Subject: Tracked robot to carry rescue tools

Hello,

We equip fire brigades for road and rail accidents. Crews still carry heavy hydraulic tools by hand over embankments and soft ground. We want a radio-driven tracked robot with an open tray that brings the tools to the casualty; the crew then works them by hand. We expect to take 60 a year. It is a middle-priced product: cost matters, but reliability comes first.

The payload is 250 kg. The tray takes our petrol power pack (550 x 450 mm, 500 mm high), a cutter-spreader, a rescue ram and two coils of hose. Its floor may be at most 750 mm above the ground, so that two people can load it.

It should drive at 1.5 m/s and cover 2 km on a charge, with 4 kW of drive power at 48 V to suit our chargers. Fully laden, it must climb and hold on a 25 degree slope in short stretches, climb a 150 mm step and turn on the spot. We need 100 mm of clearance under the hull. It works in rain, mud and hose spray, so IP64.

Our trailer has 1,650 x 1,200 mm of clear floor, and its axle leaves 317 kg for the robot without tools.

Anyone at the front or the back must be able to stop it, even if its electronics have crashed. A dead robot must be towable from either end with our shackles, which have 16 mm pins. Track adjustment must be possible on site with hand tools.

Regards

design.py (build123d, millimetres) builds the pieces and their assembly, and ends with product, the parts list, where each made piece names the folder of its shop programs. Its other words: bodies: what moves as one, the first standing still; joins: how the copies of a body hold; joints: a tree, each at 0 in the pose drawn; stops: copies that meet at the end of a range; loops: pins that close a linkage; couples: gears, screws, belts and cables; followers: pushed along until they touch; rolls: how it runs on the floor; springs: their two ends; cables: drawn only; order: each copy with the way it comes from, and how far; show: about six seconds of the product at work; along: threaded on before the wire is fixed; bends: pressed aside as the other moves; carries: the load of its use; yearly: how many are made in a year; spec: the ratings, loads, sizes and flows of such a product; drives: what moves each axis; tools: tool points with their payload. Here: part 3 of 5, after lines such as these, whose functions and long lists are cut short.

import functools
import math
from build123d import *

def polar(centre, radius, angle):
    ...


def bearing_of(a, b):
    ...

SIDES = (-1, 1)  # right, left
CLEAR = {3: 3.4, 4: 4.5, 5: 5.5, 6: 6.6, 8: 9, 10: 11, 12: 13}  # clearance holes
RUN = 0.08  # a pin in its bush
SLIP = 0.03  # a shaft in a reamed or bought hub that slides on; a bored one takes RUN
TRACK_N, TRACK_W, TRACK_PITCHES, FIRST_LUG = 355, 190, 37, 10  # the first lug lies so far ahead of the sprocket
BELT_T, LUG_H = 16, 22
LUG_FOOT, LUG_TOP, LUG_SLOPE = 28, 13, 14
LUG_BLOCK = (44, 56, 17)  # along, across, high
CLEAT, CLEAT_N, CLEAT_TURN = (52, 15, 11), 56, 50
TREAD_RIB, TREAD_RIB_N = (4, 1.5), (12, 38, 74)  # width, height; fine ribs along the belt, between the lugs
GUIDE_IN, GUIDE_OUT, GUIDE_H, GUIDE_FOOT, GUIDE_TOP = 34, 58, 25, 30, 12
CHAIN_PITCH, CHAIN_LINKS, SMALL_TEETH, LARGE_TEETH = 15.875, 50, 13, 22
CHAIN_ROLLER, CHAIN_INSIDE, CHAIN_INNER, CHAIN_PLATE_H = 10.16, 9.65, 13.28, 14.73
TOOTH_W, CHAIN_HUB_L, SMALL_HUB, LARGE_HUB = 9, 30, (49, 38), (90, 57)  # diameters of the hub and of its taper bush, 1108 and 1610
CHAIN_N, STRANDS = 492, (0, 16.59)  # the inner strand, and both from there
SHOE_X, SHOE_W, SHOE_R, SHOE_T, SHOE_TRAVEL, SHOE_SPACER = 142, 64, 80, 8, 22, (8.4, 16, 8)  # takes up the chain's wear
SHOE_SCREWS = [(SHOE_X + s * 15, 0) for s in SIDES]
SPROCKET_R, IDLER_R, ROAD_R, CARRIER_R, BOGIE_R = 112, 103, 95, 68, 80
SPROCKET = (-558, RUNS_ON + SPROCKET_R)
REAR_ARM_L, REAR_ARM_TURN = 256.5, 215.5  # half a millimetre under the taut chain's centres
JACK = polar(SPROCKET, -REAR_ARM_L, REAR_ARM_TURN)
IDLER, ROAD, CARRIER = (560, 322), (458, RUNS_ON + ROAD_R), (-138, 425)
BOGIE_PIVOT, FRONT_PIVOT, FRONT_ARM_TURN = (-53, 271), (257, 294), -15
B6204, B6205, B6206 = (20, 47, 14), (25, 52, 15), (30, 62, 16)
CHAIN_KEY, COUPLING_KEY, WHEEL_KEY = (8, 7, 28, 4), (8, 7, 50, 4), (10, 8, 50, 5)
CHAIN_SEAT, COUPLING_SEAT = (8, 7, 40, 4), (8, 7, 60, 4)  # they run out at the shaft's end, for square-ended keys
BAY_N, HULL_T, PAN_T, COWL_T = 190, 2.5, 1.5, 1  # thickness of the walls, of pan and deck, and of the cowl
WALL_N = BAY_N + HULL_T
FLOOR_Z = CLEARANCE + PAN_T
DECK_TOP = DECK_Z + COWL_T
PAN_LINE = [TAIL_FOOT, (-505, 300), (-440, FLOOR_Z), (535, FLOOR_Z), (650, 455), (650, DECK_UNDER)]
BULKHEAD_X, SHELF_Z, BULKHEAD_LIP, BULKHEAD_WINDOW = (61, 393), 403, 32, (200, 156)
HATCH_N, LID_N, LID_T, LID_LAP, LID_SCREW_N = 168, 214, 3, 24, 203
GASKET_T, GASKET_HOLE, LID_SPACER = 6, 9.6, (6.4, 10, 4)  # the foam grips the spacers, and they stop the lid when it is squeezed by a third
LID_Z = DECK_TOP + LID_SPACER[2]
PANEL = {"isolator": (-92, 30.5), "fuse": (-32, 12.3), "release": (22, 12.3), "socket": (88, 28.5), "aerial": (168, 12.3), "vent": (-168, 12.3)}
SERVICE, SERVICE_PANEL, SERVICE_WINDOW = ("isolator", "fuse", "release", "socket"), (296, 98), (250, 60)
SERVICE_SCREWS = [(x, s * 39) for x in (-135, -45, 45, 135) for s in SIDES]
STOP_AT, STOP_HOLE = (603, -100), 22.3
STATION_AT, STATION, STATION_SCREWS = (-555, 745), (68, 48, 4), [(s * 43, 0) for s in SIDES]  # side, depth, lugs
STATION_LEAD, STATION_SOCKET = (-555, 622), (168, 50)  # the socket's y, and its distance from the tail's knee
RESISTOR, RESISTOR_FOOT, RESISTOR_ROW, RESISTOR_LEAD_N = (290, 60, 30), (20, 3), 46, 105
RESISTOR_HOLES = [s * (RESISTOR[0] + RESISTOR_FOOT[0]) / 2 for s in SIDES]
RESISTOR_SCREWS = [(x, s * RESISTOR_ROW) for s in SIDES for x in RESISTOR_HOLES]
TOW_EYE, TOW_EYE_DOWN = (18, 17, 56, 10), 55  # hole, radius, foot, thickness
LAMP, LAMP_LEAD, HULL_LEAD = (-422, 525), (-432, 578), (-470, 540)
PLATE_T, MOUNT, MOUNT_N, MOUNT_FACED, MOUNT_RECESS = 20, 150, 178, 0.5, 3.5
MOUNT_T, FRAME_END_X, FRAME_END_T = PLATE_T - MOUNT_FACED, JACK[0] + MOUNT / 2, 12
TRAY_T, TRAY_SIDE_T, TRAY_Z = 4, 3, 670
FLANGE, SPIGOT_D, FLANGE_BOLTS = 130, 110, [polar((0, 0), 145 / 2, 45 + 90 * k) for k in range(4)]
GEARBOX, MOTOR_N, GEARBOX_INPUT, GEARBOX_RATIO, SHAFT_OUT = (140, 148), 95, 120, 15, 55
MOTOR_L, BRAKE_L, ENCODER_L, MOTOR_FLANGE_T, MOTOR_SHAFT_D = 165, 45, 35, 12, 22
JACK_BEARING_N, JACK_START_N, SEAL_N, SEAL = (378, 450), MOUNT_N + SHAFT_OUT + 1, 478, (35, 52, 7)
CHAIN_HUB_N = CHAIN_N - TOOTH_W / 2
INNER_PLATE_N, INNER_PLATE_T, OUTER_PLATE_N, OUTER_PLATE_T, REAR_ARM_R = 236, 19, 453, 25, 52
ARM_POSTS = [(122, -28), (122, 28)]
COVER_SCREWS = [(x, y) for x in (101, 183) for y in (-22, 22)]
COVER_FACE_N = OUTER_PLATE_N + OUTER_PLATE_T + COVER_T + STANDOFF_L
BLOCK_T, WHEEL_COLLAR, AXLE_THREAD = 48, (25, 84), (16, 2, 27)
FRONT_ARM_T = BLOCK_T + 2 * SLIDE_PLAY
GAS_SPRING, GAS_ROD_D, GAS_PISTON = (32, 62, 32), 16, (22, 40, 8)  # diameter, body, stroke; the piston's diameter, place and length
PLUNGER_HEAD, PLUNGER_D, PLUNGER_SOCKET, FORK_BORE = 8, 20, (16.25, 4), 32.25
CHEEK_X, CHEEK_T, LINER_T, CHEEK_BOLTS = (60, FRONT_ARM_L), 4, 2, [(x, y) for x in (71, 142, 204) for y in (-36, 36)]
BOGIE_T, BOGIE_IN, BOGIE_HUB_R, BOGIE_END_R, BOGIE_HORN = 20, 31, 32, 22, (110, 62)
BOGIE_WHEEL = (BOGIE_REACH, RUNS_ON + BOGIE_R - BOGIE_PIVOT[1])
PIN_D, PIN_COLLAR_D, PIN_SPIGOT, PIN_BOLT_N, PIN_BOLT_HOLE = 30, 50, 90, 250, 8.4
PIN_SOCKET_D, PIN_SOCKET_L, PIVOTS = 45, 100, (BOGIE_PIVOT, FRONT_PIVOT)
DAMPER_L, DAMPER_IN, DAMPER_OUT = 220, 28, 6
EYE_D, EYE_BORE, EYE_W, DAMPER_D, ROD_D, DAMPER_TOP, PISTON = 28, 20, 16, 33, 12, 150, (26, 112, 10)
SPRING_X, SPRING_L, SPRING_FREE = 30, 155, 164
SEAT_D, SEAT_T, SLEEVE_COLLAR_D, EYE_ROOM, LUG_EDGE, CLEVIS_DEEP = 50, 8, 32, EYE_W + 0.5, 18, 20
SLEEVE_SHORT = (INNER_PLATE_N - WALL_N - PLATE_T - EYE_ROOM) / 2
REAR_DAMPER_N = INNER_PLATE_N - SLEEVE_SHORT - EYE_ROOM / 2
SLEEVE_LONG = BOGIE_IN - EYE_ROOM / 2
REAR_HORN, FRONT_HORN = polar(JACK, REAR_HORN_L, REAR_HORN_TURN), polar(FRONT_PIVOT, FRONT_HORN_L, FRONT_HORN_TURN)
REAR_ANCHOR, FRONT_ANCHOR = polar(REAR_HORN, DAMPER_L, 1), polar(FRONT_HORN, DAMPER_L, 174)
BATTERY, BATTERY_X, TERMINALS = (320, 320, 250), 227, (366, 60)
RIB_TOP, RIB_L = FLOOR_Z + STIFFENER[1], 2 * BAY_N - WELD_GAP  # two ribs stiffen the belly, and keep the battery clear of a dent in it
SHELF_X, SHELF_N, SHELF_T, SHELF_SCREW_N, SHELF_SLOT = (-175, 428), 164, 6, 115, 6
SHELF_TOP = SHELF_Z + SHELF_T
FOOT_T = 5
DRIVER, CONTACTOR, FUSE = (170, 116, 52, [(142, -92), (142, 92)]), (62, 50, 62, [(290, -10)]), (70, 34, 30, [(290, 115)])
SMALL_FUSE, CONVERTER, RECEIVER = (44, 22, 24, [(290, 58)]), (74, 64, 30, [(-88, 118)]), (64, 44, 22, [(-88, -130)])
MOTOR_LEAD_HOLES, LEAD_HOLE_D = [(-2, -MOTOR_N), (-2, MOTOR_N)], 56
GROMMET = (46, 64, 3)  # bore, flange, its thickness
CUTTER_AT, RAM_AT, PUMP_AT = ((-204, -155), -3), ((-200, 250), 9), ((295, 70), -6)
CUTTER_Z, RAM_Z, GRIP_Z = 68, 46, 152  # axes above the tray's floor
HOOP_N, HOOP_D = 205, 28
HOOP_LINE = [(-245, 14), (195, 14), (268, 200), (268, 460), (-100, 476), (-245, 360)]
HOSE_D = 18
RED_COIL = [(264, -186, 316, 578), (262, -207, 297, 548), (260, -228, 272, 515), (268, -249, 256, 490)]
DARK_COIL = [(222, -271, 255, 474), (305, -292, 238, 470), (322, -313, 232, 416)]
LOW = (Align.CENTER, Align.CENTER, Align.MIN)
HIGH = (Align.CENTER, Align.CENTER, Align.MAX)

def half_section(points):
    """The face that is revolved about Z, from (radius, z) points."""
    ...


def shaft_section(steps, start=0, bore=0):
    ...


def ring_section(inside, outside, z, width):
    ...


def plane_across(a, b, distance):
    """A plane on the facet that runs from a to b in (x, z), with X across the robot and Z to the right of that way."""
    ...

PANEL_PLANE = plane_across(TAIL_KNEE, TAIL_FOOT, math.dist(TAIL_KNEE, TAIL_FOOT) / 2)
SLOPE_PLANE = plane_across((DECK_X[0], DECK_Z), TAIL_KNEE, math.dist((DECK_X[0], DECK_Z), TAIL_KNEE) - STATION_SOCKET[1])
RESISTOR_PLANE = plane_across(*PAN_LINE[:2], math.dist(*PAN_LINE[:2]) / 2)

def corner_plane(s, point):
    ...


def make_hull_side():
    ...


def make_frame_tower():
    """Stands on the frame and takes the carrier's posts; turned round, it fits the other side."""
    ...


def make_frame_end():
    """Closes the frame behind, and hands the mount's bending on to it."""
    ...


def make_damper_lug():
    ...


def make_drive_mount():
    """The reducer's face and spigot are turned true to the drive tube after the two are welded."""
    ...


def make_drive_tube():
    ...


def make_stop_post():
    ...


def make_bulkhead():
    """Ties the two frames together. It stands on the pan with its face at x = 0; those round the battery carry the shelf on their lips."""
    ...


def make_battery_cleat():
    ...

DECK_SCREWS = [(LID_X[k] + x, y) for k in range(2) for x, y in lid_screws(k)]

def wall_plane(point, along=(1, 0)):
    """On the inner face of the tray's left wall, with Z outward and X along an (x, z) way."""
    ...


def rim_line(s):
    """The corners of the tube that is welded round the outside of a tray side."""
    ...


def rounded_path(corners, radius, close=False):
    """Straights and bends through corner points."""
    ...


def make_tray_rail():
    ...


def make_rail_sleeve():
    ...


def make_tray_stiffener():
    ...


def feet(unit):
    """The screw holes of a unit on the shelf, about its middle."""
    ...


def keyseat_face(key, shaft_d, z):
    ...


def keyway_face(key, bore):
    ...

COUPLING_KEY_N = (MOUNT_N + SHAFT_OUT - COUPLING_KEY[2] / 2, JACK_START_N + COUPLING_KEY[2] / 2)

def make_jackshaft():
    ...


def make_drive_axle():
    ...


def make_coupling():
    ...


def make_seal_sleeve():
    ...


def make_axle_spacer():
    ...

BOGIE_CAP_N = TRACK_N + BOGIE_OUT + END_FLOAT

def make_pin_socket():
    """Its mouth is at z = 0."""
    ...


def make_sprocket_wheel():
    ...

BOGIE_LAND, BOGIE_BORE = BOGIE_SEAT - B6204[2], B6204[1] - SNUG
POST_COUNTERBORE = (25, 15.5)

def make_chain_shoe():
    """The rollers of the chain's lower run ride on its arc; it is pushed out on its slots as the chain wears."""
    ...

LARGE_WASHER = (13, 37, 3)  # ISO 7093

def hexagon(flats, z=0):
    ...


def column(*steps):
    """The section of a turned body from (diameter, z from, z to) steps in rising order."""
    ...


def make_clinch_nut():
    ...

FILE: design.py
def parallel_key(key, form=SlotOverall):
    with BuildPart() as bar:
        with BuildSketch():
            form(key[2], key[0])
        extrude(amount=key[1])
    return bar.part


def make_shaft_seal():
    lip, case, width = SEAL[0] / 2, SEAL[1] / 2, SEAL[2]
    with BuildPart() as seal:
        revolve(half_section([(case, 0), (case, width), (lip + 1, width), (lip, 2.5), (lip, 1.5), (lip + 3, 1.5), (lip + 3, width - 2), (case - 2, width - 2), (case - 2, 0)]), Axis.Z)
    return seal.part


# ---------------------------------------------------------------- Bought: track and chain

TRACK_WHEELS = [(SPROCKET, SPROCKET_R), (ROAD, ROAD_R), (IDLER, IDLER_R), (CARRIER, CARRIER_R)]
SPROCKET_TURN = math.degrees(FIRST_LUG / (SPROCKET_R + BELT_T / 2)) - 90


def belt_line(out):
    """The way round the wheels, so far outside their rims, from under the sprocket forward."""
    pairs = list(zip(TRACK_WHEELS, TRACK_WHEELS[1:] + TRACK_WHEELS[:1]))
    normals = [bearing_of(a, b) - math.degrees(math.acos((ra - rb) / math.dist(a, b))) for (a, ra), (b, rb) in pairs]
    edges = []
    for ((a, ra), (b, rb)), start, end in zip(pairs, normals, normals[1:] + normals[:1]):
        wrap = (end - start) % 360
        edges += [Edge.make_line(polar(a, ra + out, start), polar(b, rb + out, start)), Edge.make_three_point_arc(*[polar(b, rb + out, start + wrap * k / 2) for k in range(3)])]
    return Wire(edges)


def tapered(foot, top, start, end, across=0, turn=0):
    """A moulded block on the belt, from its foot (along, across) at y = start to its top at y = end; y points into the track's loop."""
    inset = [(a - b) / 2 for a, b in zip(foot, top)]
    with BuildPart(mode=Mode.PRIVATE) as block:
        with Locations(Location((0, start, across), (180 * (end < start), turn, 0))):
            Wedge(foot[0], abs(end - start), foot[1], *inset, foot[0] - inset[0], foot[1] - inset[1], align=(Align.CENTER, Align.MIN, Align.CENTER))
    return block.part


def make_track():
    middle, face = belt_line(BELT_T / 2), BELT_T / 2
    places = lambda shift: [Location(middle @ t, (0, 0, bearing_of((0, 0), tuple(middle % t)))) for t in [(FIRST_LUG / middle.length + (k + shift) / TRACK_PITCHES) % 1 for k in range(TRACK_PITCHES)]]
    guide = GUIDE_OUT - GUIDE_IN
    lug = [tapered((LUG_FOOT, TRACK_W - 1), (LUG_TOP, TRACK_W - 2 * LUG_SLOPE), 2 - face, -face - LUG_H),
           tapered(LUG_BLOCK[:2], [size - 8 for size in LUG_BLOCK[:2]], 4 - face, -face - LUG_BLOCK[2])]
    lug += [tapered((GUIDE_FOOT, guide), (GUIDE_TOP, guide - 6), face - 2, face + GUIDE_H, s * (GUIDE_IN + guide / 2)) for s in SIDES]
    cleats = [tapered(CLEAT[:2], [size - 6 for size in CLEAT[:2]], 3 - face, -face - CLEAT[2], s * CLEAT_N, s * CLEAT_TURN) for s in SIDES]
    with BuildPart() as track:
        with BuildSketch():
            add(Face(belt_line(BELT_T)))
            add(Face(belt_line(0)), mode=Mode.SUBTRACT)
        extrude(amount=TRACK_W / 2, both=True)
        with BuildSketch(*[Plane.XY.offset(s * n) for s in SIDES for n in TREAD_RIB_N]):
            add(Face(belt_line(BELT_T + TREAD_RIB[1])))
            add(Face(belt_line(face)), mode=Mode.SUBTRACT)
        extrude(amount=TREAD_RIB[0] / 2, both=True)
        add([block.moved(place) for blocks, shift in ((lug, 0), (cleats, 0.5)) for place in places(shift) for block in blocks])
    return track.part


def pitch_radius(teeth):
    return CHAIN_PITCH / 2 / math.sin(math.pi / teeth)


def chain_pins():
    """The pins on the rear arm, counter-clockwise from the first on the large sprocket, with one in line with the drive axle's key, and the turn of the small sprocket."""
    small, large = pitch_radius(SMALL_TEETH), pitch_radius(LARGE_TEETH)
    leave = math.degrees(math.acos((small - large) / REAR_ARM_L))
    wraps = 2 * leave * LARGE_TEETH / 360, (360 - 2 * leave) * SMALL_TEETH / 360  # in pitches
    run = (CHAIN_LINKS - sum(wraps)) / 2
    first = (SPROCKET_TURN - REAR_ARM_TURN + leave) * LARGE_TEETH / 360 % 1
    along = lambda a, b, t: tuple(p + (q - p) * t / run for p, q in zip(a, b))
    pins = []
    for t in [first + k for k in range(CHAIN_LINKS)]:
        if t < wraps[0]:
            pins.append(polar((REAR_ARM_L, 0), large, t * 360 / LARGE_TEETH - leave))
        elif (t := t - wraps[0]) < run:
            pins.append(along(polar((REAR_ARM_L, 0), large, leave), polar((0, 0), small, leave), t))
        elif (t := t - run) < wraps[1]:
            turn = leave + t * 360 / SMALL_TEETH
            pins.append(polar((0, 0), small, turn))
        else:
            pins.append(along(polar((0, 0), small, -leave), polar((REAR_ARM_L, 0), large, -leave), t - wraps[1]))
    return pins, REAR_ARM_TURN + turn


CHAIN_PINS, JACK_TURN = chain_pins()


def make_chain():
    links = [Location(((a[0] + b[0]) / 2, (a[1] + b[1]) / 2), bearing_of(a, b)) for a, b in zip(CHAIN_PINS, CHAIN_PINS[1:] + CHAIN_PINS[:1])]
    plate = (CHAIN_INNER - CHAIN_INSIDE) / 2
    with BuildPart() as chain:
        for places, z in ((links[::2], CHAIN_INSIDE / 2), (links[1::2], CHAIN_INNER / 2)):
            with BuildSketch(*[Plane.XY.offset(strand + side) for strand in STRANDS for side in (z, -z - plate)]):
                with Locations(*places):
                    SlotCenterToCenter(CHAIN_PITCH, CHAIN_PLATE_H - (z > CHAIN_INSIDE / 2))
            extrude(amount=plate)
        with Locations(*[(x, y, strand) for x, y in CHAIN_PINS for strand in STRANDS]):
            Cylinder(CHAIN_ROLLER / 2, CHAIN_INSIDE)
    return chain.part

def chain_sprocket(teeth, hub_d, bush_d, bore_d):
    """Tooth form to ISO 606; a gap and the keyway point along X. The taper bush that clamps it on its shaft is drawn as one with it"""
    pitch_r, seat, flank, span = pitch_radius(teeth), 0.505 * CHAIN_ROLLER + 0.03, 0.12 * CHAIN_ROLLER * (teeth + 2), 70 - 45 / teeth
    tip_r, side = pitch_r + 0.22 * CHAIN_PITCH, 0.13 * CHAIN_PITCH
    end, centre = polar((pitch_r, 0), seat, 180 - span), polar((pitch_r, 0), seat + flank, 180 - span)
    tip = polar(centre, flank, math.degrees(0.5 * CHAIN_PITCH / flank) - span)
    below = lambda p: (p[0], -p[1])
    with BuildSketch() as gap:
        with BuildLine():
            ThreePointArc(end, (pitch_r - seat, 0), below(end))
            RadiusArc(end, tip, -flank)
            RadiusArc(below(end), below(tip), flank)
            Line(tip, below(tip))
        make_face()
    low, root = -TOOTH_W / 2, tip_r - CHAIN_PITCH / 2
    with BuildPart() as sprocket:
        revolve(ring_section(bore_d, hub_d, low, CHAIN_HUB_L), Axis.Z)
        for z in STRANDS:
            revolve(half_section([(bore_d / 2, z + low), (root, z + low), (tip_r, z + low + side), (tip_r, z - low - side), (root, z - low), (bore_d / 2, z - low)]), Axis.Z)
        revolve(ring_section(bush_d, bush_d + 1, low + CHAIN_HUB_L - 1, 1), Axis.Z, mode=Mode.SUBTRACT)
        with BuildSketch(Plane.XY.offset(low)):
            with PolarLocations(0, teeth):
                add(gap.sketch)
        extrude(amount=STRANDS[1] + TOOTH_W, mode=Mode.SUBTRACT)
        extrude(keyway_face(CHAIN_KEY, bore_d), amount=CHAIN_HUB_L, both=True, mode=Mode.SUBTRACT)
    return sprocket.part


def make_small_sprocket():
    return chain_sprocket(SMALL_TEETH, *SMALL_HUB, B6205[0])


def make_large_sprocket():
    return chain_sprocket(LARGE_TEETH, *LARGE_HUB, B6206[0])


# ---------------------------------------------------------------- Bought: dampers, along Z from the body's eye

DAMPER_NECK, DAMPER_THREAD, SPRING_PLATE_T = 20, 60, 4


def damper_eye(z, neck_to):
    with BuildPart(mode=Mode.PRIVATE) as eye:
        with BuildSketch(Plane.YZ):
            with Locations((0, z)):
                Circle(EYE_D / 2)
            with Locations((0, (z + neck_to) / 2)):
                Rectangle(EYE_W, abs(neck_to - z))
            with Locations((0, z)):
                Circle(EYE_BORE / 2, mode=Mode.SUBTRACT)
        extrude(amount=EYE_W / 2, both=True)
    return eye.part


def make_damper_body():
    d, z, length = PISTON
    with BuildPart() as body:
        revolve(column((DAMPER_D, DAMPER_NECK, DAMPER_TOP)), Axis.Z)
        add(damper_eye(0, DAMPER_NECK))
        revolve(column((d, z - DAMPER_IN, z + length + DAMPER_OUT), (ROD_D + RUN, z + length + DAMPER_OUT, DAMPER_TOP)), Axis.Z, mode=Mode.SUBTRACT)
    return body.part


def make_damper_rod():
    (d, z, length), plate = PISTON, SPRING_X + SPRING_L
    with BuildPart() as rod:
        revolve(column((d - RUN, z, z + length), (ROD_D, z + length, plate), (SEAT_D, plate, plate + SPRING_PLATE_T)), Axis.Z)
        add(damper_eye(DAMPER_L, plate + SPRING_PLATE_T))
    return rod.part


def make_damper_seat():
    with BuildPart() as seat:
        revolve(ring_section(DAMPER_D, SEAT_D, SPRING_X - SEAT_T, SEAT_T), Axis.Z)
        with Locations((0, 0, SPRING_X - SEAT_T)):
            with PolarLocations(SEAT_D / 2, 6):
                Box(6, 5, SEAT_T / 2, align=LOW, mode=Mode.SUBTRACT)  # for a hook spanner
    return seat.part


def make_gas_spring_body():
    (d, length, stroke), (piston, z, thick) = GAS_SPRING, GAS_PISTON
    with BuildPart() as body:
        revolve(shaft_section([(d, length)]), Axis.Z)
        revolve(column((piston, z - stroke, z + thick), (GAS_ROD_D + RUN, z + thick, length)), Axis.Z, mode=Mode.SUBTRACT)
    return body.part


def make_gas_spring_rod():
    (_, length, stroke), (piston, z, thick) = GAS_SPRING, GAS_PISTON
    with BuildPart() as rod:
        revolve(column((piston - RUN, z, z + thick), (GAS_ROD_D, z + thick, length + stroke + PLUNGER_SOCKET[1])), Axis.Z)
    return rod.part


# ---------------------------------------------------------------- Bought: drive units

INPUT_FLANGE_T, REDUCER_SPIGOT, MOTOR_SPIGOT, MOTOR_SHAFT_L, MOTOR_KEY = 16, 3, 5, 50, (6, 6, 32, 3.5)
OUTPUT_STEPS = [(B6205[0], 40, 130), (60, 130, MOUNT_N - 7), (B6205[0], MOUNT_N - 7, MOUNT_N + SHAFT_OUT)]
INPUT_STEPS = [(24, 13.5, 40), (50, 40, 58), (36, 58, GEARBOX_INPUT - MOTOR_SPIGOT - 2)]
ROTOR_STEPS = [(MOTOR_SHAFT_D, -MOTOR_L - BRAKE_L - 15, -150), (70, -150, -25), (MOTOR_SHAFT_D, -25, MOTOR_SHAFT_L)]
INPUT_PLANE = Plane((0, 0, MOTOR_N), x_dir=(0, 0, 1), z_dir=(1, 0, 0))
MOTOR_GLANDS = {"phases": (-220, 0, 20), "encoder": (-238, 11, 10), "brake": (-238, -11, 10)}  # along, across, diameter
GLANDS_UP, FLANGE_TAP = 82, 16


def room_for(steps, play=0.1):
    """The hollow in which a turned body runs."""
    ends = [steps[0][1] - play] + [a[2] + (play if a[0] > b[0] else -play) for a, b in zip(steps, steps[1:])] + [steps[-1][2] + 3]
    return column(*[(d + play, low, high) for (d, _, _), low, high in zip(steps, ends, ends[1:])])


def make_reducer_case():
    """Z is the output axis, from the centre plane; the motor comes on along X."""
    side, wide = GEARBOX
    with BuildPart() as case:
        with BuildSketch(Plane.XY.offset(MOUNT_N)):
            RectangleRounded(side, side, 10)
        extrude(amount=-wide)
        revolve(column((SPIGOT_D - SLIP, MOUNT_N, MOUNT_N + REDUCER_SPIGOT)), Axis.Z)
        with BuildSketch(INPUT_PLANE.offset(side / 2)):
            Circle(SPIGOT_D / 2 + 5)
        extrude(amount=GEARBOX_INPUT - side / 2)
        with BuildSketch(INPUT_PLANE.offset(GEARBOX_INPUT)):
            RectangleRounded(FLANGE, FLANGE, 8)
        extrude(amount=-INPUT_FLANGE_T)
        with BuildSketch(INPUT_PLANE.offset(GEARBOX_INPUT), Plane.XY.offset(MOUNT_N)):
            with Locations(*FLANGE_BOLTS):
                Circle(8 / 2)  # M8
        extrude(amount=-FLANGE_TAP, mode=Mode.SUBTRACT)
        revolve(room_for(OUTPUT_STEPS), Axis.Z, mode=Mode.SUBTRACT)
        with Locations(INPUT_PLANE):
            add(revolve(room_for(INPUT_STEPS), Axis.Z, mode=Mode.PRIVATE), mode=Mode.SUBTRACT)
        with BuildSketch(INPUT_PLANE.offset(GEARBOX_INPUT)):
            Circle(SPIGOT_D / 2 + SLIP)
        extrude(amount=-MOTOR_SPIGOT - 1, mode=Mode.SUBTRACT)
    return case.part


def make_reducer_output():
    with BuildPart() as shaft:
        revolve(column(*OUTPUT_STEPS), Axis.Z)
        extrude(keyseat_face(COUPLING_SEAT, B6205[0], COUPLING_KEY_N[0]), amount=COUPLING_KEY[1], mode=Mode.SUBTRACT)
    return shaft.part


def make_reducer_input():
    with BuildPart() as hub:
        revolve(column(*INPUT_STEPS), Axis.Z)
        with BuildSketch(Plane.XY.offset(GEARBOX_INPUT)):
            Circle(MOTOR_SHAFT_D / 2 + SLIP / 2)
            Rectangle(MOTOR_SHAFT_D / 2 + 2.8, MOTOR_KEY[0], align=(Align.MIN, Align.CENTER))
        extrude(amount=-MOTOR_SHAFT_L - 2, mode=Mode.SUBTRACT)
    return hub.part


def make_motor_case():
    """The flange's face is z = 0, and X is up."""
    with BuildPart() as case:
        with BuildSketch():
            RectangleRounded(FLANGE, FLANGE, 8)
            with Locations(*FLANGE_BOLTS):
                Circle(CLEAR[8] / 2, mode=Mode.SUBTRACT)
        extrude(amount=-MOTOR_FLANGE_T)
        with BuildSketch(Plane.XY.offset(-MOTOR_FLANGE_T)) as body:
            Rectangle(FLANGE, FLANGE)
            chamfer(body.vertices(), 42)
        extrude(amount=MOTOR_FLANGE_T - MOTOR_L)
        Cylinder(SPIGOT_D / 2, MOTOR_SPIGOT, align=LOW)
        revolve(room_for(ROTOR_STEPS), Axis.Z, mode=Mode.SUBTRACT)
    return case.part


def make_motor_rotor():
    with BuildPart() as rotor:
        revolve(column(*ROTOR_STEPS), Axis.Z)
        extrude(keyseat_face(MOTOR_KEY, MOTOR_SHAFT_D, MOTOR_SHAFT_L - MOTOR_KEY[2] / 2 - 4), amount=MOTOR_KEY[1])
    return rotor.part


def make_motor_brake():
    with BuildPart() as brake:
        revolve(ring_section(MOTOR_SHAFT_D + 0.1, 118, -MOTOR_L - BRAKE_L, BRAKE_L), Axis.Z)
    return brake.part


def make_motor_encoder():
    """The rear cap, with the encoder and the three cable outlets."""
    front = -MOTOR_L - BRAKE_L
    with BuildPart() as cap:
        revolve(column((90, front - ENCODER_L, front)), Axis.Z)
        with Locations((0, 0, front)):
            Box(FLANGE / 2, 44, ENCODER_L, align=(Align.MIN, Align.CENTER, Align.MAX))
        for z, y, d in MOTOR_GLANDS.values():
            with Locations(Location((FLANGE / 2, y, z), (0, 90, 0))):
                Cylinder(d / 2 - 0.5, GLANDS_UP - FLANGE / 2, align=LOW)
        revolve(room_for(ROTOR_STEPS), Axis.Z, mode=Mode.SUBTRACT)
    return cap.part


# ---------------------------------------------------------------- Bought: electrics

STUD_D, STUD_H = 14, 14
# terminals on top of each unit: x, y, diameter
DRIVER_TERMINALS = {"plus": (70, 18, STUD_D), "minus": (70, -18, STUD_D), "phases": (-66, 0, 20), "encoder": (-66, 28, 10), "bus in": (-66, -44, 10), "bus out": (-40, -44, 10),
                    "resistor": (-40, 46, 10)}
CONTACTOR_TERMINALS = {"in": (16, 0, STUD_D), "out": (-16, 0, STUD_D), "coil": (0, -17, 8)}
FUSE_TERMINALS = {"in": (22, 0, STUD_D), "out": (-22, 0, STUD_D)}
SMALL_FUSE_TERMINALS = {"in": (14, 0, 8), "out": (-14, 0, 8)}
CONVERTER_TERMINALS = {"plus": (26, -10, 8), "minus": (26, 14, 8), "out": (-22, -20, 8)}
RECEIVER_TERMINALS = {"signal": (-20, 10, 8), "aerial": (-20, -10, 8)}
BATTERY_TERMINALS = {"plus": (TERMINALS[0] - BATTERY_X, TERMINALS[1], 20), "minus": (TERMINALS[0] - BATTERY_X, -TERMINALS[1], 20), "charge": (TERMINALS[0] - BATTERY_X, 0, 16)}
BATTERY_STUD_H, BATTERY_Z = 24, (RIB_TOP + SHELF_Z - BATTERY[2]) / 2
HANDLE_N, HANDLE_WELL, HANDLE_D = 112, (124, 76, 50), 16


def shelf_unit(unit, terminals, fins=0):
    length, width, height = unit[:3]
    with BuildPart() as case:
        with BuildSketch():
            RectangleRounded(length + 24, width, 3)
            with Locations(*feet(unit)):
                Circle(CLEAR[4] / 2, mode=Mode.SUBTRACT)
        extrude(amount=FOOT_T)
        with BuildSketch(Plane.XY.offset(FOOT_T)):
            RectangleRounded(length, width, 4)
        extrude(amount=height - FOOT_T)
        if fins:
            with BuildSketch(Plane.XY.offset(height)):
                with Locations((12, 0)):
                    with GridLocations(0, width / fins, 1, fins):
                        Rectangle(length / 2, width / fins - 4)
            extrude(amount=-12, mode=Mode.SUBTRACT)
        for x, y, d in terminals.values():
            with Locations((x, y, height)):
                Cylinder(d / 2, STUD_H, align=LOW)
    return case.part


def make_driver():
    return shelf_unit(DRIVER, DRIVER_TERMINALS, 10)


def make_contactor():
    return shelf_unit(CONTACTOR, CONTACTOR_TERMINALS)


def make_fuse():
    return shelf_unit(FUSE, FUSE_TERMINALS)


def make_small_fuse():
    return shelf_unit(SMALL_FUSE, SMALL_FUSE_TERMINALS)


def make_grommet():
    bore, flange, thick = GROMMET
    with BuildPart() as grommet:
        revolve(column((flange, -thick, 0), (LEAD_HOLE_D, 0, SHELF_T), (flange, SHELF_T, SHELF_T + thick)), Axis.Z)
        Hole(bore / 2)
        fillet(grommet.edges().group_by(Axis.Z)[0] + grommet.edges().group_by(Axis.Z)[-1], thick / 2)
    return grommet.part


def make_converter():
    return shelf_unit(CONVERTER, CONVERTER_TERMINALS)


def make_receiver():
    return shelf_unit(RECEIVER, RECEIVER_TERMINALS)


def make_battery():
    with BuildPart() as pack:
        with BuildSketch():
            RectangleRounded(*BATTERY[:2], 8)
        extrude(amount=BATTERY[2])
        with Locations(*[(0, s * HANDLE_N, BATTERY[2]) for s in SIDES]):  # two sunk handles, for two people or a hoist
            Box(*HANDLE_WELL, align=HIGH, mode=Mode.SUBTRACT)
            with Locations((0, 0, -HANDLE_D / 2 - 1)):
                Cylinder(HANDLE_D / 2, HANDLE_WELL[0], rotation=(0, 90, 0))
        for x, y, d in BATTERY_TERMINALS.values():
            with Locations((x, y, BATTERY[2])):
                Cylinder(d / 2, BATTERY_STUD_H, align=LOW)
    return pack.part


# Panel units: z = 0 is the panel's front
STOP_BUTTON = (29.5, 11, 22, 13, 40, 19, 39, 5, 47)  # collar, its height, thread, its length, head, its height, rise, travel, depth
ISOLATOR, SOCKET, AERIAL = (56, 45, 12), (40, 26, 30), (20, 10, 55)  # diameter, and two lengths
PANEL_NUT_H, ISOLATOR_STUDS, KEY_STEM = 6, 30, (10, -6, ISOLATOR[2])


def make_stop_body():
    collar, high, thread, length, *_, travel, _ = STOP_BUTTON
    with BuildPart() as body:
        revolve(column((thread, -length, 0), (collar, 0, high)), Axis.Z)
        revolve(column((18.3, high - travel - 1, high)), Axis.Z, mode=Mode.SUBTRACT)
    return body.part


def make_stop_head():
    _, high, _, _, head, thick, rise, *_ = STOP_BUTTON
    with BuildPart() as button:
        revolve(column((18, high - 1, rise - thick), (head, rise - thick, rise)), Axis.Z)
        fillet(button.edges().group_by(Axis.Z)[-1], thick / 2)
    return button.part


def make_stop_contacts():
    collar, length, depth = STOP_BUTTON[0], STOP_BUTTON[3], STOP_BUTTON[-1]
    with BuildPart() as contacts:
        with Locations((0, 0, -length)):
            Box(collar, collar, 6, align=HIGH)
            Box(20, 38, depth - length, align=HIGH)
    return contacts.part


STATION_OUTLET = (15, 14)  # diameter, length


def make_stop_station():
    """The box, with the collar of its button and the outlet of its lead."""
    (side, depth, lugs), (collar, high, *_, travel, _) = STATION, STOP_BUTTON
    with BuildPart() as box:
        with BuildSketch():
            RectangleRounded(side, side, 6)
        extrude(amount=depth)
        fillet(box.edges().group_by(Axis.Z)[-1], 3)
        with BuildSketch():
            SlotCenterToCenter(math.dist(*STATION_SCREWS), 18)
            with Locations(*STATION_SCREWS):
                Circle(CLEAR[6] / 2, mode=Mode.SUBTRACT)
        extrude(amount=lugs)
        with Locations(Location((0, side / 2, depth / 2), (-90, 0, 0))):
            Cylinder(STATION_OUTLET[0] / 2, STATION_OUTLET[1], align=LOW)
        revolve(column((collar, depth, depth + high)), Axis.Z)
        revolve(column((18.3, depth + high - travel - 1, depth + high)), Axis.Z, mode=Mode.SUBTRACT)
    return box.part


def make_brake_resistor():
    (length, width, height), (foot, thick) = RESISTOR, RESISTOR_FOOT
    with BuildPart() as resistor:
        Box(length, width, height, align=LOW)
        with Locations((0, 0, height)):
            with GridLocations(0, 8, 1, 7):
                Box(length, 4, 2, align=HIGH, mode=Mode.SUBTRACT)  # ribs
        Box(length + 2 * foot, width / 2, thick, align=LOW)
        with Locations(*[(x, 0) for x in RESISTOR_HOLES]):
            Hole(CLEAR[6] / 2)
    return resistor.part


# Units on an M12 thread: diameter and length outside, length inside
FUSE_HOLDER, RELEASE_SOCKET, STATION_PLUG = (18, 16, 30), (18, 20, 16), (17, 45, 16)


def panel_unit(d, length, depth):
    with BuildPart() as body:
        revolve(column((12, -depth, 0), (d, 0, 4), (d - 2, 4, length)), Axis.Z)
        fillet(body.edges().group_by(Axis.Z)[-1], 2)
    return body.part


def make_isolator_body():
    d, depth, neck = ISOLATOR
    with BuildPart() as body:
        revolve(column((d, -depth, -LID_T), (PANEL["isolator"][1] - 0.5, -LID_T, neck)), Axis.Z)
        with Locations((0, 0, -depth)):
            with GridLocations(ISOLATOR_STUDS, 0, 2, 1):
                Cylinder(STUD_D / 2, STUD_H, align=HIGH)
        revolve(room_for([KEY_STEM]), Axis.Z, mode=Mode.SUBTRACT)
    return body.part


def make_isolator_key():
    with BuildPart() as key:
        with Locations((0, 0, ISOLATOR[2])):
            Cylinder(12, 6, align=LOW)
            Box(8, 28, 24, align=LOW)
        fillet(key.edges().group_by(Axis.Z)[-1].filter_by(Axis.X), 6)
        revolve(column(KEY_STEM), Axis.Z)
    return key.part


def make_charge_socket():
    d, cap, depth = SOCKET
    with BuildPart() as socket:
        revolve(column((PANEL["socket"][1] - 0.5, -depth, 0), (d, 0, 4), (d - 6, 4, cap)), Axis.Z)
        fillet(socket.edges().group_by(Axis.Z)[-1], 3)
    return socket.part


def make_aerial():
    d, foot, length = AERIAL
    with BuildPart() as aerial:
        revolve(column((12, -12, 0), (d, 0, foot), (11, foot, length)), Axis.Z)
        fillet(aerial.edges().group_by(Axis.Z)[-1], 4)
    return aerial.part


def make_vent():
    with BuildPart() as vent:
        revolve(column((12, -10, 0), (17, 0, 7)), Axis.Z)
        fillet(vent.edges().group_by(Axis.Z)[-1], 2)
    return vent.part


# ---------------------------------------------------------------- Bought: spot lamp, along Z from the cowl

LAMP_D, LAMP_BACK, LAMP_FRONT, LAMP_LENS, LAMP_DISH = 100, 24, 130, 84, 16
LAMP_BRACKET, LAMP_STUD, LAMP_BEZEL = (44, 36, 3), 16, 2
LAMP_PIVOT, LAMP_PIVOT_D = Location((0, 0, LAMP_BACK - 9), (90, 0, 0)), 6


def make_lamp_body():
    r = LAMP_D / 2
    with BuildPart() as body:
        with BuildSketch(Plane.XZ):
            with BuildLine():
                Polyline((15, LAMP_BACK), (0, LAMP_BACK), (0, LAMP_FRONT - LAMP_DISH), (LAMP_LENS / 2, LAMP_FRONT - LAMP_DISH), (LAMP_LENS / 2, LAMP_FRONT - 3),
                         (LAMP_LENS / 2 - LAMP_BEZEL, LAMP_FRONT - 3), (LAMP_LENS / 2 - LAMP_BEZEL, LAMP_FRONT), (r - 2, LAMP_FRONT), (r, LAMP_FRONT - 2), (r, LAMP_FRONT - 20))
                TangentArc((r, LAMP_FRONT - 20), (15, LAMP_BACK), tangent=(0, -1))
            make_face()
        revolve(axis=Axis.Z)
        with Locations((0, 0, LAMP_BACK)):
            Box(20, LAMP_BRACKET[1] - 2 * LAMP_BRACKET[2], 16, align=HIGH)  # lug for the bracket
        with Locations(LAMP_PIVOT):
            Cylinder(LAMP_PIVOT_D / 2, LAMP_BRACKET[1], mode=Mode.SUBTRACT)
    return body.part


def make_lamp_reflector():
    floor, r = LAMP_FRONT - LAMP_DISH, LAMP_LENS / 2
    with BuildPart() as reflector:
        revolve(half_section([(0, floor), (r, floor), (r, LAMP_FRONT - 3), (r - 3, LAMP_FRONT - 3), (20, floor + 2), (18, floor + 2), (16, floor + 8), (8, floor + 12), (0, floor + 13)]), Axis.Z)
    return reflector.part


def make_lamp_bracket():
    length, width, wall = LAMP_BRACKET
    with BuildPart() as bracket:
        with BuildSketch(Plane.XZ):
            Polygon((-length / 2, 0), (length / 2, 0), (length / 2, wall), (8, LAMP_BACK - 1), (-8, LAMP_BACK - 1), (-length / 2, wall), align=None)
        extrude(amount=width / 2, both=True)
        with Locations((0, 0, wall)):
            Box(length, width - 2 * wall, LAMP_BACK, align=LOW, mode=Mode.SUBTRACT)
        Cylinder(8 / 2, LAMP_STUD, align=HIGH)  # M8 stud
        with Locations(LAMP_PIVOT):
            Cylinder(LAMP_PIVOT_D / 2, width)
            for z, way in ((width / 2, LOW), (-width / 2, HIGH)):
                with Locations((0, 0, z)):
                    Cylinder(5, 5, align=way)  # heads of the pivot bolt
    return bracket.part


# ---------------------------------------------------------------- Bought: the rescue tools in the tray, with z = 0 on its floor

# steps along X: diameter, from, to
CUTTER_GRIP, CUTTER_RING = [(40, -700, -694), (54, -694, -561)], [(76, -561, -526)]
CUTTER_VALVE, CUTTER_BARREL = (-526, -493, 84), [(2 * CUTTER_Z, -493, -426), (112, -426, -301)]
CUTTER_SLEEVE, CUTTER_YOKE = [(124, -301, -250), (108, -250, -51)], (-51, 39, 92)
CUTTER_HANDLE, CUTTER_WING = (-268, 26, 100, 250, 55), (-181, -46, 150)  # x, bar, half width, top, lean; from, to, half span
BLADE = [(-30, -22), (-30, 30), (60, 72), (150, 62), (196, 14), (140, 22), (112, 12), (88, 26), (62, 18), (40, -22)]
BLADE_T, PIVOT_NUT, PIVOT_D = 14, (46, 26), 26
CUTTER_HOSE = [(-700, 0, CUTTER_Z), (-730, 0, CUTTER_Z), (-788, 0, 0), (-832, 0, -110), (-832, 0, -195)]
CUTTER_RETURN = [(-700, 0, CUTTER_Z - 11), (-722, 0, CUTTER_Z - 11), (-776, 6, -2), (-822, 8, -110), (-828, 6, -200)]  # tied along the pressure hose
CUTTER_TAIL, HOSE_NIPPLE = (145, 58), [(12, 0, 20), (20, 20, 30)]  # lengths of guard and coupling; the coupling's barbed tail
YOKE_TOP, NIPPLE_Z = CUTTER_Z + CUTTER_YOKE[2] / 2, CUTTER_HOSE[-1][2] - CUTTER_TAIL[0]
RAM_BLOCK, RAM_TUBE = (56, 76, 215), [(2 * RAM_Z, -440, -360), (82, -360, -278), (79, -278, -275), (82, -275, -28)]
RAM_CLAW, RAM_RING, RAM_GRIP, RAM_GUARD = (-492, -440), [(80, -72, -28)], [(62, -220, -72)], (22, -322, -220)
RAM_HOSE = [(-322, GRIP_Z), (-375, GRIP_Z), (-505, 95), (-585, -5), (-630, -65)]


def along_x(steps, z, y=0):
    with BuildPart(mode=Mode.PRIVATE) as body:
        for d, start, end in steps:
            with Locations(Location((start, y, z), (0, 90, 0))):
                Cylinder(d / 2, end - start, align=LOW)
    return body.part


def flowing_path(corners):
    """The way a hose lies: each corner takes the widest bend that fits."""
    points = [Vector(p) for p in corners]
    return rounded_path(points, [0.48 * min((b - a).length, (c - b).length) / math.tan(math.radians((b - a).get_angle(c - b) / 2)) for a, b, c in zip(points, points[1:], points[2:])])


def swept(path, d):
    with BuildPart(mode=Mode.PRIVATE) as tube:
        with BuildSketch(Plane(path @ 0, z_dir=path % 0)):
            Circle(d / 2)
        sweep(path=path)
    return tube.part


def fluted(steps, z):
    """A twist ring that works the valve."""
    d, start, end = steps[0]
    with BuildPart() as twist:
        add(along_x(steps, z))
        with BuildSketch(Plane((start, 0, z), z_dir=(1, 0, 0))):
            with PolarLocations(d / 2 + 5, 8):
                Circle(9)
        extrude(amount=0.7 * (end - start), mode=Mode.SUBTRACT)
    return twist.part


def make_cutter_grip():
    return along_x(CUTTER_GRIP, CUTTER_Z)


def make_cutter_ring():
    return fluted(CUTTER_RING, CUTTER_Z)


def make_cutter_valve():
    start, end, side = CUTTER_VALVE
    with BuildPart() as valve:
        with Locations(((start + end) / 2, 0, CUTTER_Z)):
            Box(end - start, side, side)
            Cylinder(11, side + 10, rotation=(90, 0, 0))
    return valve.part


def make_cutter_barrel():
    with BuildPart() as barrel:
        add(along_x(CUTTER_BARREL, CUTTER_Z))
        chamfer(barrel.edges().filter_by(GeomType.CIRCLE).sort_by(SortBy.RADIUS)[-2:], 4)
    return barrel.part


def make_cutter_sleeve():
    """The black guard with its two wings, and the loop handle."""
    (x, bar, half, top, lean), (start, end, span) = CUTTER_HANDLE, CUTTER_WING
    loop = rounded_path([(x, -half, bar / 2), (x, half, bar / 2), (x + lean, half, top - bar / 2), (x + lean, -half, top - bar / 2)], [30, 75, 75, 30], close=True)
    with BuildPart() as sleeve:
        add(along_x(CUTTER_SLEEVE, CUTTER_Z))
        with BuildSketch(Plane.XY.offset(CUTTER_Z)):
            Polygon((start, -50), (end - 20, -span), (end - 6, -span), (end - 6, span), (end - 20, span), (start, 50), align=None)
        extrude(amount=22, both=True)
        add(swept(loop, bar))
    return sleeve.part


def make_cutter_yoke():
    start, end, d = CUTTER_YOKE
    with BuildPart() as yoke:
        with BuildSketch(Plane.XY.offset(CUTTER_Z)):
            Polygon((start, -d / 2), (end - 22, -d / 2), (end, -d / 4), (end, d / 4), (end - 22, d / 2), (start, d / 2), align=None)
        extrude(amount=d / 2, both=True)
        chamfer(yoke.edges().filter_by(Axis.X), 12)
        with Locations((BLADE[0][0], 0, CUTTER_Z)):
            Box(d, d, 2 * BLADE_T, align=(Align.MIN, Align.CENTER, Align.CENTER), mode=Mode.SUBTRACT)
        Cylinder(PIVOT_NUT[0] / 2, CUTTER_Z - d / 2, align=LOW)  # head of the pivot bolt
        revolve(column((PIVOT_D, CUTTER_Z, YOKE_TOP)), Axis.Z, mode=Mode.SUBTRACT)
    return yoke.part


def make_cutter_blades():
    """With their pivot bolt and its nut."""
    flats, high = PIVOT_NUT
    with BuildPart() as blades:
        for s in SIDES:
            with BuildSketch(Plane.XY.offset(CUTTER_Z)):
                Polygon(*[(x, s * y) for x, y in BLADE[::s]], align=None)
            extrude(amount=BLADE_T, dir=(0, 0, s))
        revolve(column((PIVOT_D, CUTTER_Z, YOKE_TOP), (flats - 6, YOKE_TOP, YOKE_TOP + high + 4), (PIVOT_D, YOKE_TOP + high + 4, YOKE_TOP + high + 8)), Axis.Z)
        extrude(hexagon(flats, YOKE_TOP), amount=high)
    return blades.part


def make_cutter_hose():
    x, y, z = CUTTER_HOSE[-1]
    with BuildPart() as hose:
        add([swept(flowing_path(CUTTER_HOSE), 22), swept(flowing_path(CUTTER_RETURN), 14)])
        with Locations((x, y, z)):
            add(revolve(column(*[(30 + 5 * (k % 2), CUTTER_TAIL[0] * (k / 11 - 1), CUTTER_TAIL[0] * ((k + 1) / 11 - 1)) for k in range(11)]), Axis.Z, mode=Mode.PRIVATE))
        with Locations((x, y, NIPPLE_Z)):
            add(revolve(column(*HOSE_NIPPLE), Axis.Z, mode=Mode.PRIVATE), mode=Mode.SUBTRACT)
    return hose.part


def make_cutter_coupling():
    with BuildPart() as coupling:
        with Locations((*CUTTER_HOSE[-1][:2], NIPPLE_Z)):
            add(revolve(column((20, -CUTTER_TAIL[1], -38), (29, -38, -12), (24, -12, 0), *HOSE_NIPPLE), Axis.Z, mode=Mode.PRIVATE))
    return coupling.part


def make_ram_valve():
    length, width, height = RAM_BLOCK
    with BuildPart() as block:
        Box(length, width, height, align=LOW)
        chamfer(block.edges().filter_by(Axis.Z), 4)
        with Locations(Location((0, 0, GRIP_Z), (90, 0, 0))):
            Cylinder(14, width + 12)
        with Locations((0, 0, height)):
            with GridLocations(length - 22, width - 24, 2, 2):
                Hole(4.5, 8)
            Hole(7, 4)
    return block.part


def make_ram_tube():
    start, end = RAM_CLAW
    with BuildPart() as ram:
        add(along_x(RAM_TUBE, RAM_Z))
        add(along_x([(14, RAM_TUBE[0][2] - 20, RAM_TUBE[-1][2])], 2 * RAM_Z + 6))  # return line
        with Locations((RAM_TUBE[0][2], 0, RAM_Z)):
            Box(60, 34, RAM_Z + 18, align=(Align.MAX, Align.CENTER, Align.MIN))
        with BuildSketch(Plane.XY):
            Polygon((end, -RAM_Z), (end, RAM_Z), (start + 10, RAM_Z + 8), (start, 30), (start + 16, 15), (start + 4, 0), (start + 16, -15), (start, -30), (start + 10, -RAM_Z - 8), align=None)
        extrude(amount=2 * RAM_Z - 8, dir=(0, 0, 1))
    return ram.part


def make_ram_ring():
    return fluted(RAM_RING, GRIP_Z)


def make_ram_grip():
    return along_x(RAM_GRIP, GRIP_Z)


def make_ram_guard():
    d, start, end = RAM_GUARD
    step = (end - start) / 21
    return along_x([(d - 4 * (k % 2), start + k * step, start + (k + 1) * step) for k in range(21)], GRIP_Z)


def make_ram_hose():
    (x, z), way = RAM_HOSE[-1], Vector(-0.6, 0, -0.8)
    with BuildPart() as hose:
        add(swept(flowing_path([(x, 0, z) for x, z in RAM_HOSE]), 16))
        with Locations(Plane((x, 0, z), z_dir=way)):
            Cylinder(11, 70, align=LOW)
    return hose.part


# boxes of the power pack: x from, to, y from, to, z from, to
PUMP_BASE = HOOP_D + 5
OIL_TANK, VALVE_BLOCK = (-245, -135, -140, 150, 120, 280), (-135, -80, -130, 160, 110, 310)
ENGINE, CYLINDER_HEAD = (-20, 155, -30, 170, PUMP_BASE, 330), (10, 130, -105, -30, 70, 160)
AIR_CLEANER, FUEL_TANK = (-40, 155, -135, -30, 160, 335), (-25, 185, 5, 190, 330, 446)
FUEL_CAP, FUEL_NECK, RECOIL, ENGINE_AXIS = (68, 62, 88, 24), (36, 16), (250, 155, 215), (70, 190)
PUMP_FLATS, PUMP_FLAT_W = (-150, 130), 50
TANK_SEAM, THROTTLE = (-30, 190, 0, 195, 386, 390), (134, 215, -126, -114, 128, 132)


def block(box, radius=0, edges=None):
    x0, x1, y0, y1, z0, z1 = box
    with BuildPart(mode=Mode.PRIVATE) as body:
        with Locations(((x0 + x1) / 2, (y0 + y1) / 2, z0)):
            Box(x1 - x0, y1 - y0, z1 - z0, align=LOW)
        if radius:
            fillet(body.edges().filter_by(edges) if edges else body.edges(), radius)
    return body.part


def make_pump_hoop():
    return swept(rounded_path([(x, 0, z) for x, z in HOOP_LINE], [45, 60, 130, 60, 60, 45], close=True), HOOP_D)


def make_pump_base():
    with BuildPart() as frame:
        for x in PUMP_FLATS:
            add(block((x - PUMP_FLAT_W / 2, x + PUMP_FLAT_W / 2, -HOOP_N - 8, HOOP_N + 8, HOOP_D, PUMP_BASE)))
        add(block((*PUMP_FLATS, -110, -70, HOOP_D, PUMP_BASE)))
        add(block((*PUMP_FLATS, 130, 170, HOOP_D, PUMP_BASE)))
    return frame.part


def make_pump_engine():
    y, z = ENGINE_AXIS
    x0, x1, y0, _, z0, z1 = CYLINDER_HEAD
    with BuildPart() as engine:
        add(block(ENGINE, 25, Axis.Z))
        add(along_x([(130, VALVE_BLOCK[1], ENGINE[0] + 30)], z, y))  # bell housing
        add(block(CYLINDER_HEAD))
        with Locations(((x0 + x1) / 2, y0 + 20, (z0 + z1) / 2)):
            with GridLocations(15, 0, 7, 1):
                Box(7, 40, z1 - z0, mode=Mode.SUBTRACT)  # cooling fins
        for x, d in ((-8, 48), (134, 40)):  # carburettor and fuel tap
            with Locations(Location((x, y0 + 30, z1 - 40), (90, 0, 0))):
                Cylinder(d / 2, 110)
                Box(6, d - 8, 126)  # its grip
        add(block(THROTTLE))
    return engine.part


def make_pump_air_cleaner():
    return block(AIR_CLEANER, 32, Axis.Y)


def filler_neck():
    """With the two lugs of the cap's bayonet"""
    d, high = FUEL_NECK
    with BuildPart(mode=Mode.PRIVATE) as neck:
        with Locations((*FUEL_CAP[:2], FUEL_TANK[5] + high)):
            Cylinder(d / 2, high, align=HIGH)
            Box(d + 16, 12, 6, align=HIGH)
    return neck.part


def make_pump_fuel_tank():
    with BuildPart() as tank:
        add([block(FUEL_TANK, 38), block(TANK_SEAM, 43, Axis.Z), filler_neck()])
    return tank.part


def make_pump_fuel_cap():
    x, y, d, high = FUEL_CAP
    with BuildPart() as cap:
        with Locations((x, y, FUEL_TANK[5])):
            Cylinder(d / 2, high, align=LOW)
            fillet(cap.edges().group_by(Axis.Z)[-1], 8)
            with PolarLocations(d / 2 + 3, 12):
                Cylinder(6, high, align=LOW, mode=Mode.SUBTRACT)
        add(filler_neck(), mode=Mode.SUBTRACT)
    return cap.part


def make_pump_recoil():
    (d, start, end), (y, z) = RECOIL, ENGINE_AXIS
    with BuildPart() as cover:
        add(along_x([(d, start, end)], z, y))
        fillet(cover.edges().group_by(Axis.X)[-1], 25)
        with BuildSketch(Plane((end, y, z), z_dir=(1, 0, 0))):
            with PolarLocations(70, 18):
                SlotOverall(44, 9)
        extrude(amount=-6, mode=Mode.SUBTRACT)
    return cover.part


def make_pump_valve():
    x0, x1, y0, _, z0, z1 = VALVE_BLOCK
    with BuildPart() as valve:
        add(block(VALVE_BLOCK, 4, Axis.Z))
        for z in (z0 + 35, z1 - 40):  # hose couplings
            with Locations(Location(((x0 + x1) / 2, y0, z), (90, 0, 0))):
                add(revolve(column((30, 0, 14), (38, 14, 36), (24, 36, 52)), Axis.Z, mode=Mode.PRIVATE))
        with Locations(((x0 + x1) / 2, 110, z1)):
            Cylinder(14, 30, align=LOW)  # selector
    return valve.part


def make_pump_oil_tank():
    x0, x1, y0, y1, z0, z1 = OIL_TANK
    with BuildPart() as tank:
        add(block(OIL_TANK))
        with BuildSketch(Plane.YZ.offset(x0)):
            with Locations(((y0 + y1) / 2, z1 - 5)):
                with GridLocations(14, 0, 20, 1):
                    Rectangle(7, 10)
            with Locations((y0 + 5, (z0 + z1) / 2 - 4)):
                with GridLocations(0, 14, 1, 10):
                    Rectangle(10, 7)
        extrude(amount=x1 - x0, mode=Mode.SUBTRACT)
    return tank.part


def hose_coil(turns):
    """Stands on the tray's floor; each turn is an oval that starts and ends at the bottom."""
    corners, low, lead, count = [], TRAY_Z + HOSE_D / 2, turns[1][1] - turns[0][1], 10
    ease = lambda t: max(0, 1 - 4 * t) ** 2 / 2
    for k, (x, y, half, high) in enumerate(turns):
        before, after = turns[max(k - 1, 0)][0], turns[min(k + 1, len(turns) - 1)][0]
        for t in [(step + 0.5) / count for step in range(-(k == 0), count)]:
            along, rise = polar((0, 0), 1 / math.cos(math.pi / count), -90 - 360 * t)
            corners.append((x + (before - x) * ease(t) + (after - x) * ease(1 - t) + half * along, y + (t - 0.5) * lead, low + (high - HOSE_D) * (1 + rise) / 2))
    return swept(flowing_path(corners), HOSE_D)


def make_red_hose():
    return hose_coil(RED_COIL)


def make_dark_hose():
    return hose_coil(DARK_COIL)

# ---------------------------------------------------------------- Places

def across(s, point, n, turn=0):
    """On an axis across the robot, with Z pointing away from the centre plane."""
    x, z = polar((0, 0), 1, turn)
    return Plane((point[0], s * n, point[1]), x_dir=(x, 0, z), z_dir=(0, s, 0)).location


def inward(s, point, n, turn=0):
    return across(-s, point, -n, turn)


def upright(s, point, n, turn=0):
    """With Z to the right on both sides, for what the two sides share."""
    return across(-1, point, -s * n, turn)


def off_track(s, way, point, distance, turn=0):
    """So far to the right (way -1) or left (1) of a track's middle, with Z pointing on."""
    return across(way, point, way * s * TRACK_N + distance, turn)


def on_arm(origin, turn, point):
    return polar(origin, math.hypot(*point), turn + bearing_of((0, 0), point))


def key_place(frame, key, shaft_d, z):
    return frame * Plane((shaft_d / 2 - key[3], 0, z), x_dir=(0, 0, 1), z_dir=(1, 0, 0)).location


def mirrored(point, way):
    """A point of a bogie arm: the right one of a pair leads, and the left one trails."""
    return (BOGIE_PIVOT[0] - way * point[0], BOGIE_PIVOT[1] + point[1])


def motor_place(s):
    return Plane((JACK[0] + GEARBOX_INPUT, s * MOTOR_N, JACK[1]), x_dir=(0, 0, 1), z_dir=(-1, 0, 0)).location


def dampers(s):
    """Rear, bogie and front: the body's eye, the rod's eye, and how far out they lie; those inside the track lie between its rows of teeth."""
    return [(REAR_ANCHOR, REAR_HORN, REAR_DAMPER_N), (mirrored(BOGIE_HORN, 1), mirrored(BOGIE_HORN, -1), TRACK_N), (FRONT_ANCHOR, FRONT_HORN, TRACK_N)]


def damper_place(s, start, end, n):
    x, z = polar((0, 0), 1, bearing_of(start, end))
    return Plane((start[0], s * n, start[1]), x_dir=(0, 1, 0), z_dir=(x, 0, z)).location


def on_shelf(unit):
    return [Pos(x, y, SHELF_TOP) for x, y in unit[3]]


def on_panel(name, z=0):
    return PANEL_PLANE.location * Pos(PANEL[name][0], 0, COWL_T + (LID_SPACER[2] + LID_T) * (name in SERVICE) + z)


def on_front_arm(s):
    return upright(s, FRONT_PIVOT, TRACK_N, FRONT_ARM_TURN)


def along_fork(s, x):
    return on_front_arm(s) * Location((x, 0, 0), (0, 90, 0))


def lying(at):
    return Location((*at[0], TRAY_Z), at[1])


def up(z):
    return Pos(0, 0, z)


FLIP = Rot(180, 0, 0)
FREE_WHEELS = [(IDLER, 38), (ROAD, 30), (CARRIER, 23)]  # and how their spokes stand
PAIRS = [(s, way) for s in SIDES for way in SIDES]
WHEEL_ENDS = [(s, way, wheel) for s in SIDES for wheel, _ in FREE_WHEELS for way in SIDES]
DAMPER_SCREW_UP = EYE_ROOM + LARGE_WASHER[2]
BULKHEADS = [Location((x, 0, FLOOR_Z), 90 - 90 * way) for x, way in (*zip(BULKHEAD_X, SIDES), (JACK[0] - MOUNT / 2, -1))]

RAIL_Z = (DECK_TOP + TRAY_Z - TRAY_T) / 2
DAMPERS = [damper_place(s, *damper) for s in SIDES for damper in dampers(s)]


def sleeves(s):
    """Place and collar of the sleeve in a damper's eye: rear anchor, rear horn, leading and trailing bogie horn."""
    return ([(across(s, REAR_ANCHOR, WALL_N + PLATE_T), SLEEVE_SHORT), (inward(s, REAR_HORN, INNER_PLATE_N), SLEEVE_SHORT)]
            + [(off_track(s, way, mirrored(BOGIE_HORN, way), BOGIE_IN) * FLIP, SLEEVE_LONG) for way in SIDES])


def arm_seats(s):
    """Where the rear arm's screws bear: two on the inner plate, and two on the outer one."""
    return [face * Pos(*p) for face in (inward(s, JACK, INNER_PLATE_N, REAR_ARM_TURN), across(s, JACK, OUTER_PLATE_N + OUTER_PLATE_T - POST_COUNTERBORE[1], REAR_ARM_TURN)) for p in ARM_POSTS]


SLEEVES = sleeves(-1) + sleeves(1)
# ends that take a washer and a button screw: jackshaft, drive axle, bogie pin, two bogie axles
SHAFT_ENDS = [place for s in SIDES for place in (across(s, JACK, CHAIN_HUB_N + CHAIN_HUB_L), across(s, SPROCKET, CHAIN_HUB_N + CHAIN_HUB_L), across(s, BOGIE_PIVOT, BOGIE_CAP_N),
                                                 *[off_track(s, way, mirrored(BOGIE_WHEEL, way), BOGIE_IN + BOGIE_T) for way in SIDES])]
WHEEL_BEARINGS = [place for s in SIDES for place in (*[off_track(s, way, wheel, WHEEL_COLLAR[1] / 2) for wheel, _ in FREE_WHEELS for way in SIDES],
                                                     *[off_track(s, end, mirrored(BOGIE_WHEEL, way), BOGIE_LAND) for way in SIDES for end in (way, -way)])]
COVER_POSTS = [across(s, JACK, COVER_FACE_N, REAR_ARM_TURN) * Pos(*p) for s in SIDES for p in COVER_SCREWS]
LAMPS = [corner_plane(s, LAMP).location * up(COWL_T) for s in SIDES]
ON_PAN, ON_TAIL = RESISTOR_PLANE.location * up(PAN_T), PANEL_PLANE.location * up(COWL_T)
STOP_PLACE, STATION_PLUG_PLACE = Pos(*STOP_AT, LID_Z + LID_T), SLOPE_PLANE.location * Pos(STATION_SOCKET[0], 0, COWL_T)
STATION_PLACE, STATION_GLAND = [wall_plane(point).location * up(TRAY_SIDE_T) for point in (STATION_AT, STATION_LEAD)]
# with the wall that each goes through: hull and fender on each side, and the tray
GLANDS = [gland for s in SIDES for gland in ((across(s, HULL_LEAD, WALL_N), HULL_T), (corner_plane(s, LAMP_LEAD).location * up(COWL_T), COWL_T))]
GLANDS += [(STATION_GLAND, TRAY_SIDE_T)]
THIN_NUTS = GLANDS + [(on_panel("aerial"), COWL_T), (on_panel("vent"), COWL_T), (STATION_PLUG_PLACE, COWL_T), (on_panel("fuse"), LID_T), (on_panel("release"), LID_T)]
LID_FIXINGS = [(Pos(x, y, DECK_TOP), PAN_T) for x, y in DECK_SCREWS] + [(ON_TAIL * Pos(*p), COWL_T) for p in SERVICE_SCREWS]
RESISTOR_FIXINGS = [ON_PAN * Pos(*p) for p in RESISTOR_SCREWS]
PAN_GLANDS = [ON_PAN * Pos(s * RESISTOR_LEAD_N, 0) for s in SIDES]
TOW_EYES = [plane.location * Pos(s * (WALL_N - TOW_EYE[3] / 2), 0, PAN_T) for s in SIDES
            for plane in (plane_across(*PAN_LINE[1:3], TOW_EYE_DOWN), plane_across(*PAN_LINE[3:5], math.dist(*PAN_LINE[3:5]) - TOW_EYE_DOWN))]
CLEVIS_PINS = [inward(s, p, TRACK_N + thickness / 2) for s in SIDES for p, thickness in ((FRONT_ANCHOR, BLOCK_T), (FRONT_HORN, FRONT_ARM_T))]
BOGIE_HUBS = [off_track(s, way, BOGIE_PIVOT, 0, -90) for s, way in PAIRS]
CHEEK_OUT = FRONT_ARM_T / 2 + LINER_T + CHEEK_T
REDUCER_BOLTS = [across(s, JACK, MOUNT_N + MOUNT_T) * Pos(*p) for s in SIDES for p in FLANGE_BOLTS]
SHOE_BOLTS = [across(s, JACK, CHAIN_N - SHOE_T / 2, REAR_ARM_TURN) * Pos(*p) for s in SIDES for p in SHOE_SCREWS]
PIN_BOLTS = [Pos(x, s * PIN_BOLT_N, z) for s in SIDES for x, z in PIVOTS]
RIM_ENDS = [Plane(rim_line(s)[end], z_dir=rim_line(s)[end] - rim_line(s)[next_to]).location for s in SIDES for end, next_to in ((0, 1), (-1, -2))]
RAM_HOSES = [lying(RAM_AT) * Pos(0, s * (RAM_GUARD[0] / 2 + 1)) for s in SIDES]

if __name__ == "__main__":
    hull_side, mount, drive_tube, bulkhead, cleat = make_hull_side(), make_drive_mount(), make_drive_tube(), make_bulkhead(), make_battery_cleat()
    frame_end, tower, lug, pin_socket, stop_post = make_frame_end(), make_frame_tower(), make_damper_lug(), make_pin_socket(), make_stop_post()
    clinch_nut, grommet, shoe, rail, rail_sleeve, stiffener = make_clinch_nut(), make_grommet(), make_chain_shoe(), make_tray_rail(), make_rail_sleeve(), make_tray_stiffener()
    reducer_case, reducer_input, reducer_output = make_reducer_case(), make_reducer_input(), make_reducer_output()
    motor_case, rotor, brake, encoder = make_motor_case(), make_motor_rotor(), make_motor_brake(), make_motor_encoder()
    jackshaft, coupling, seal, seal_sleeve, chain = make_jackshaft(), make_coupling(), make_shaft_seal(), make_seal_sleeve(), make_chain()
    small_sprocket, large_sprocket, sprocket_wheel, drive_axle, axle_spacer = make_small_sprocket(), make_large_sprocket(), make_sprocket_wheel(), make_drive_axle(), make_axle_spacer()
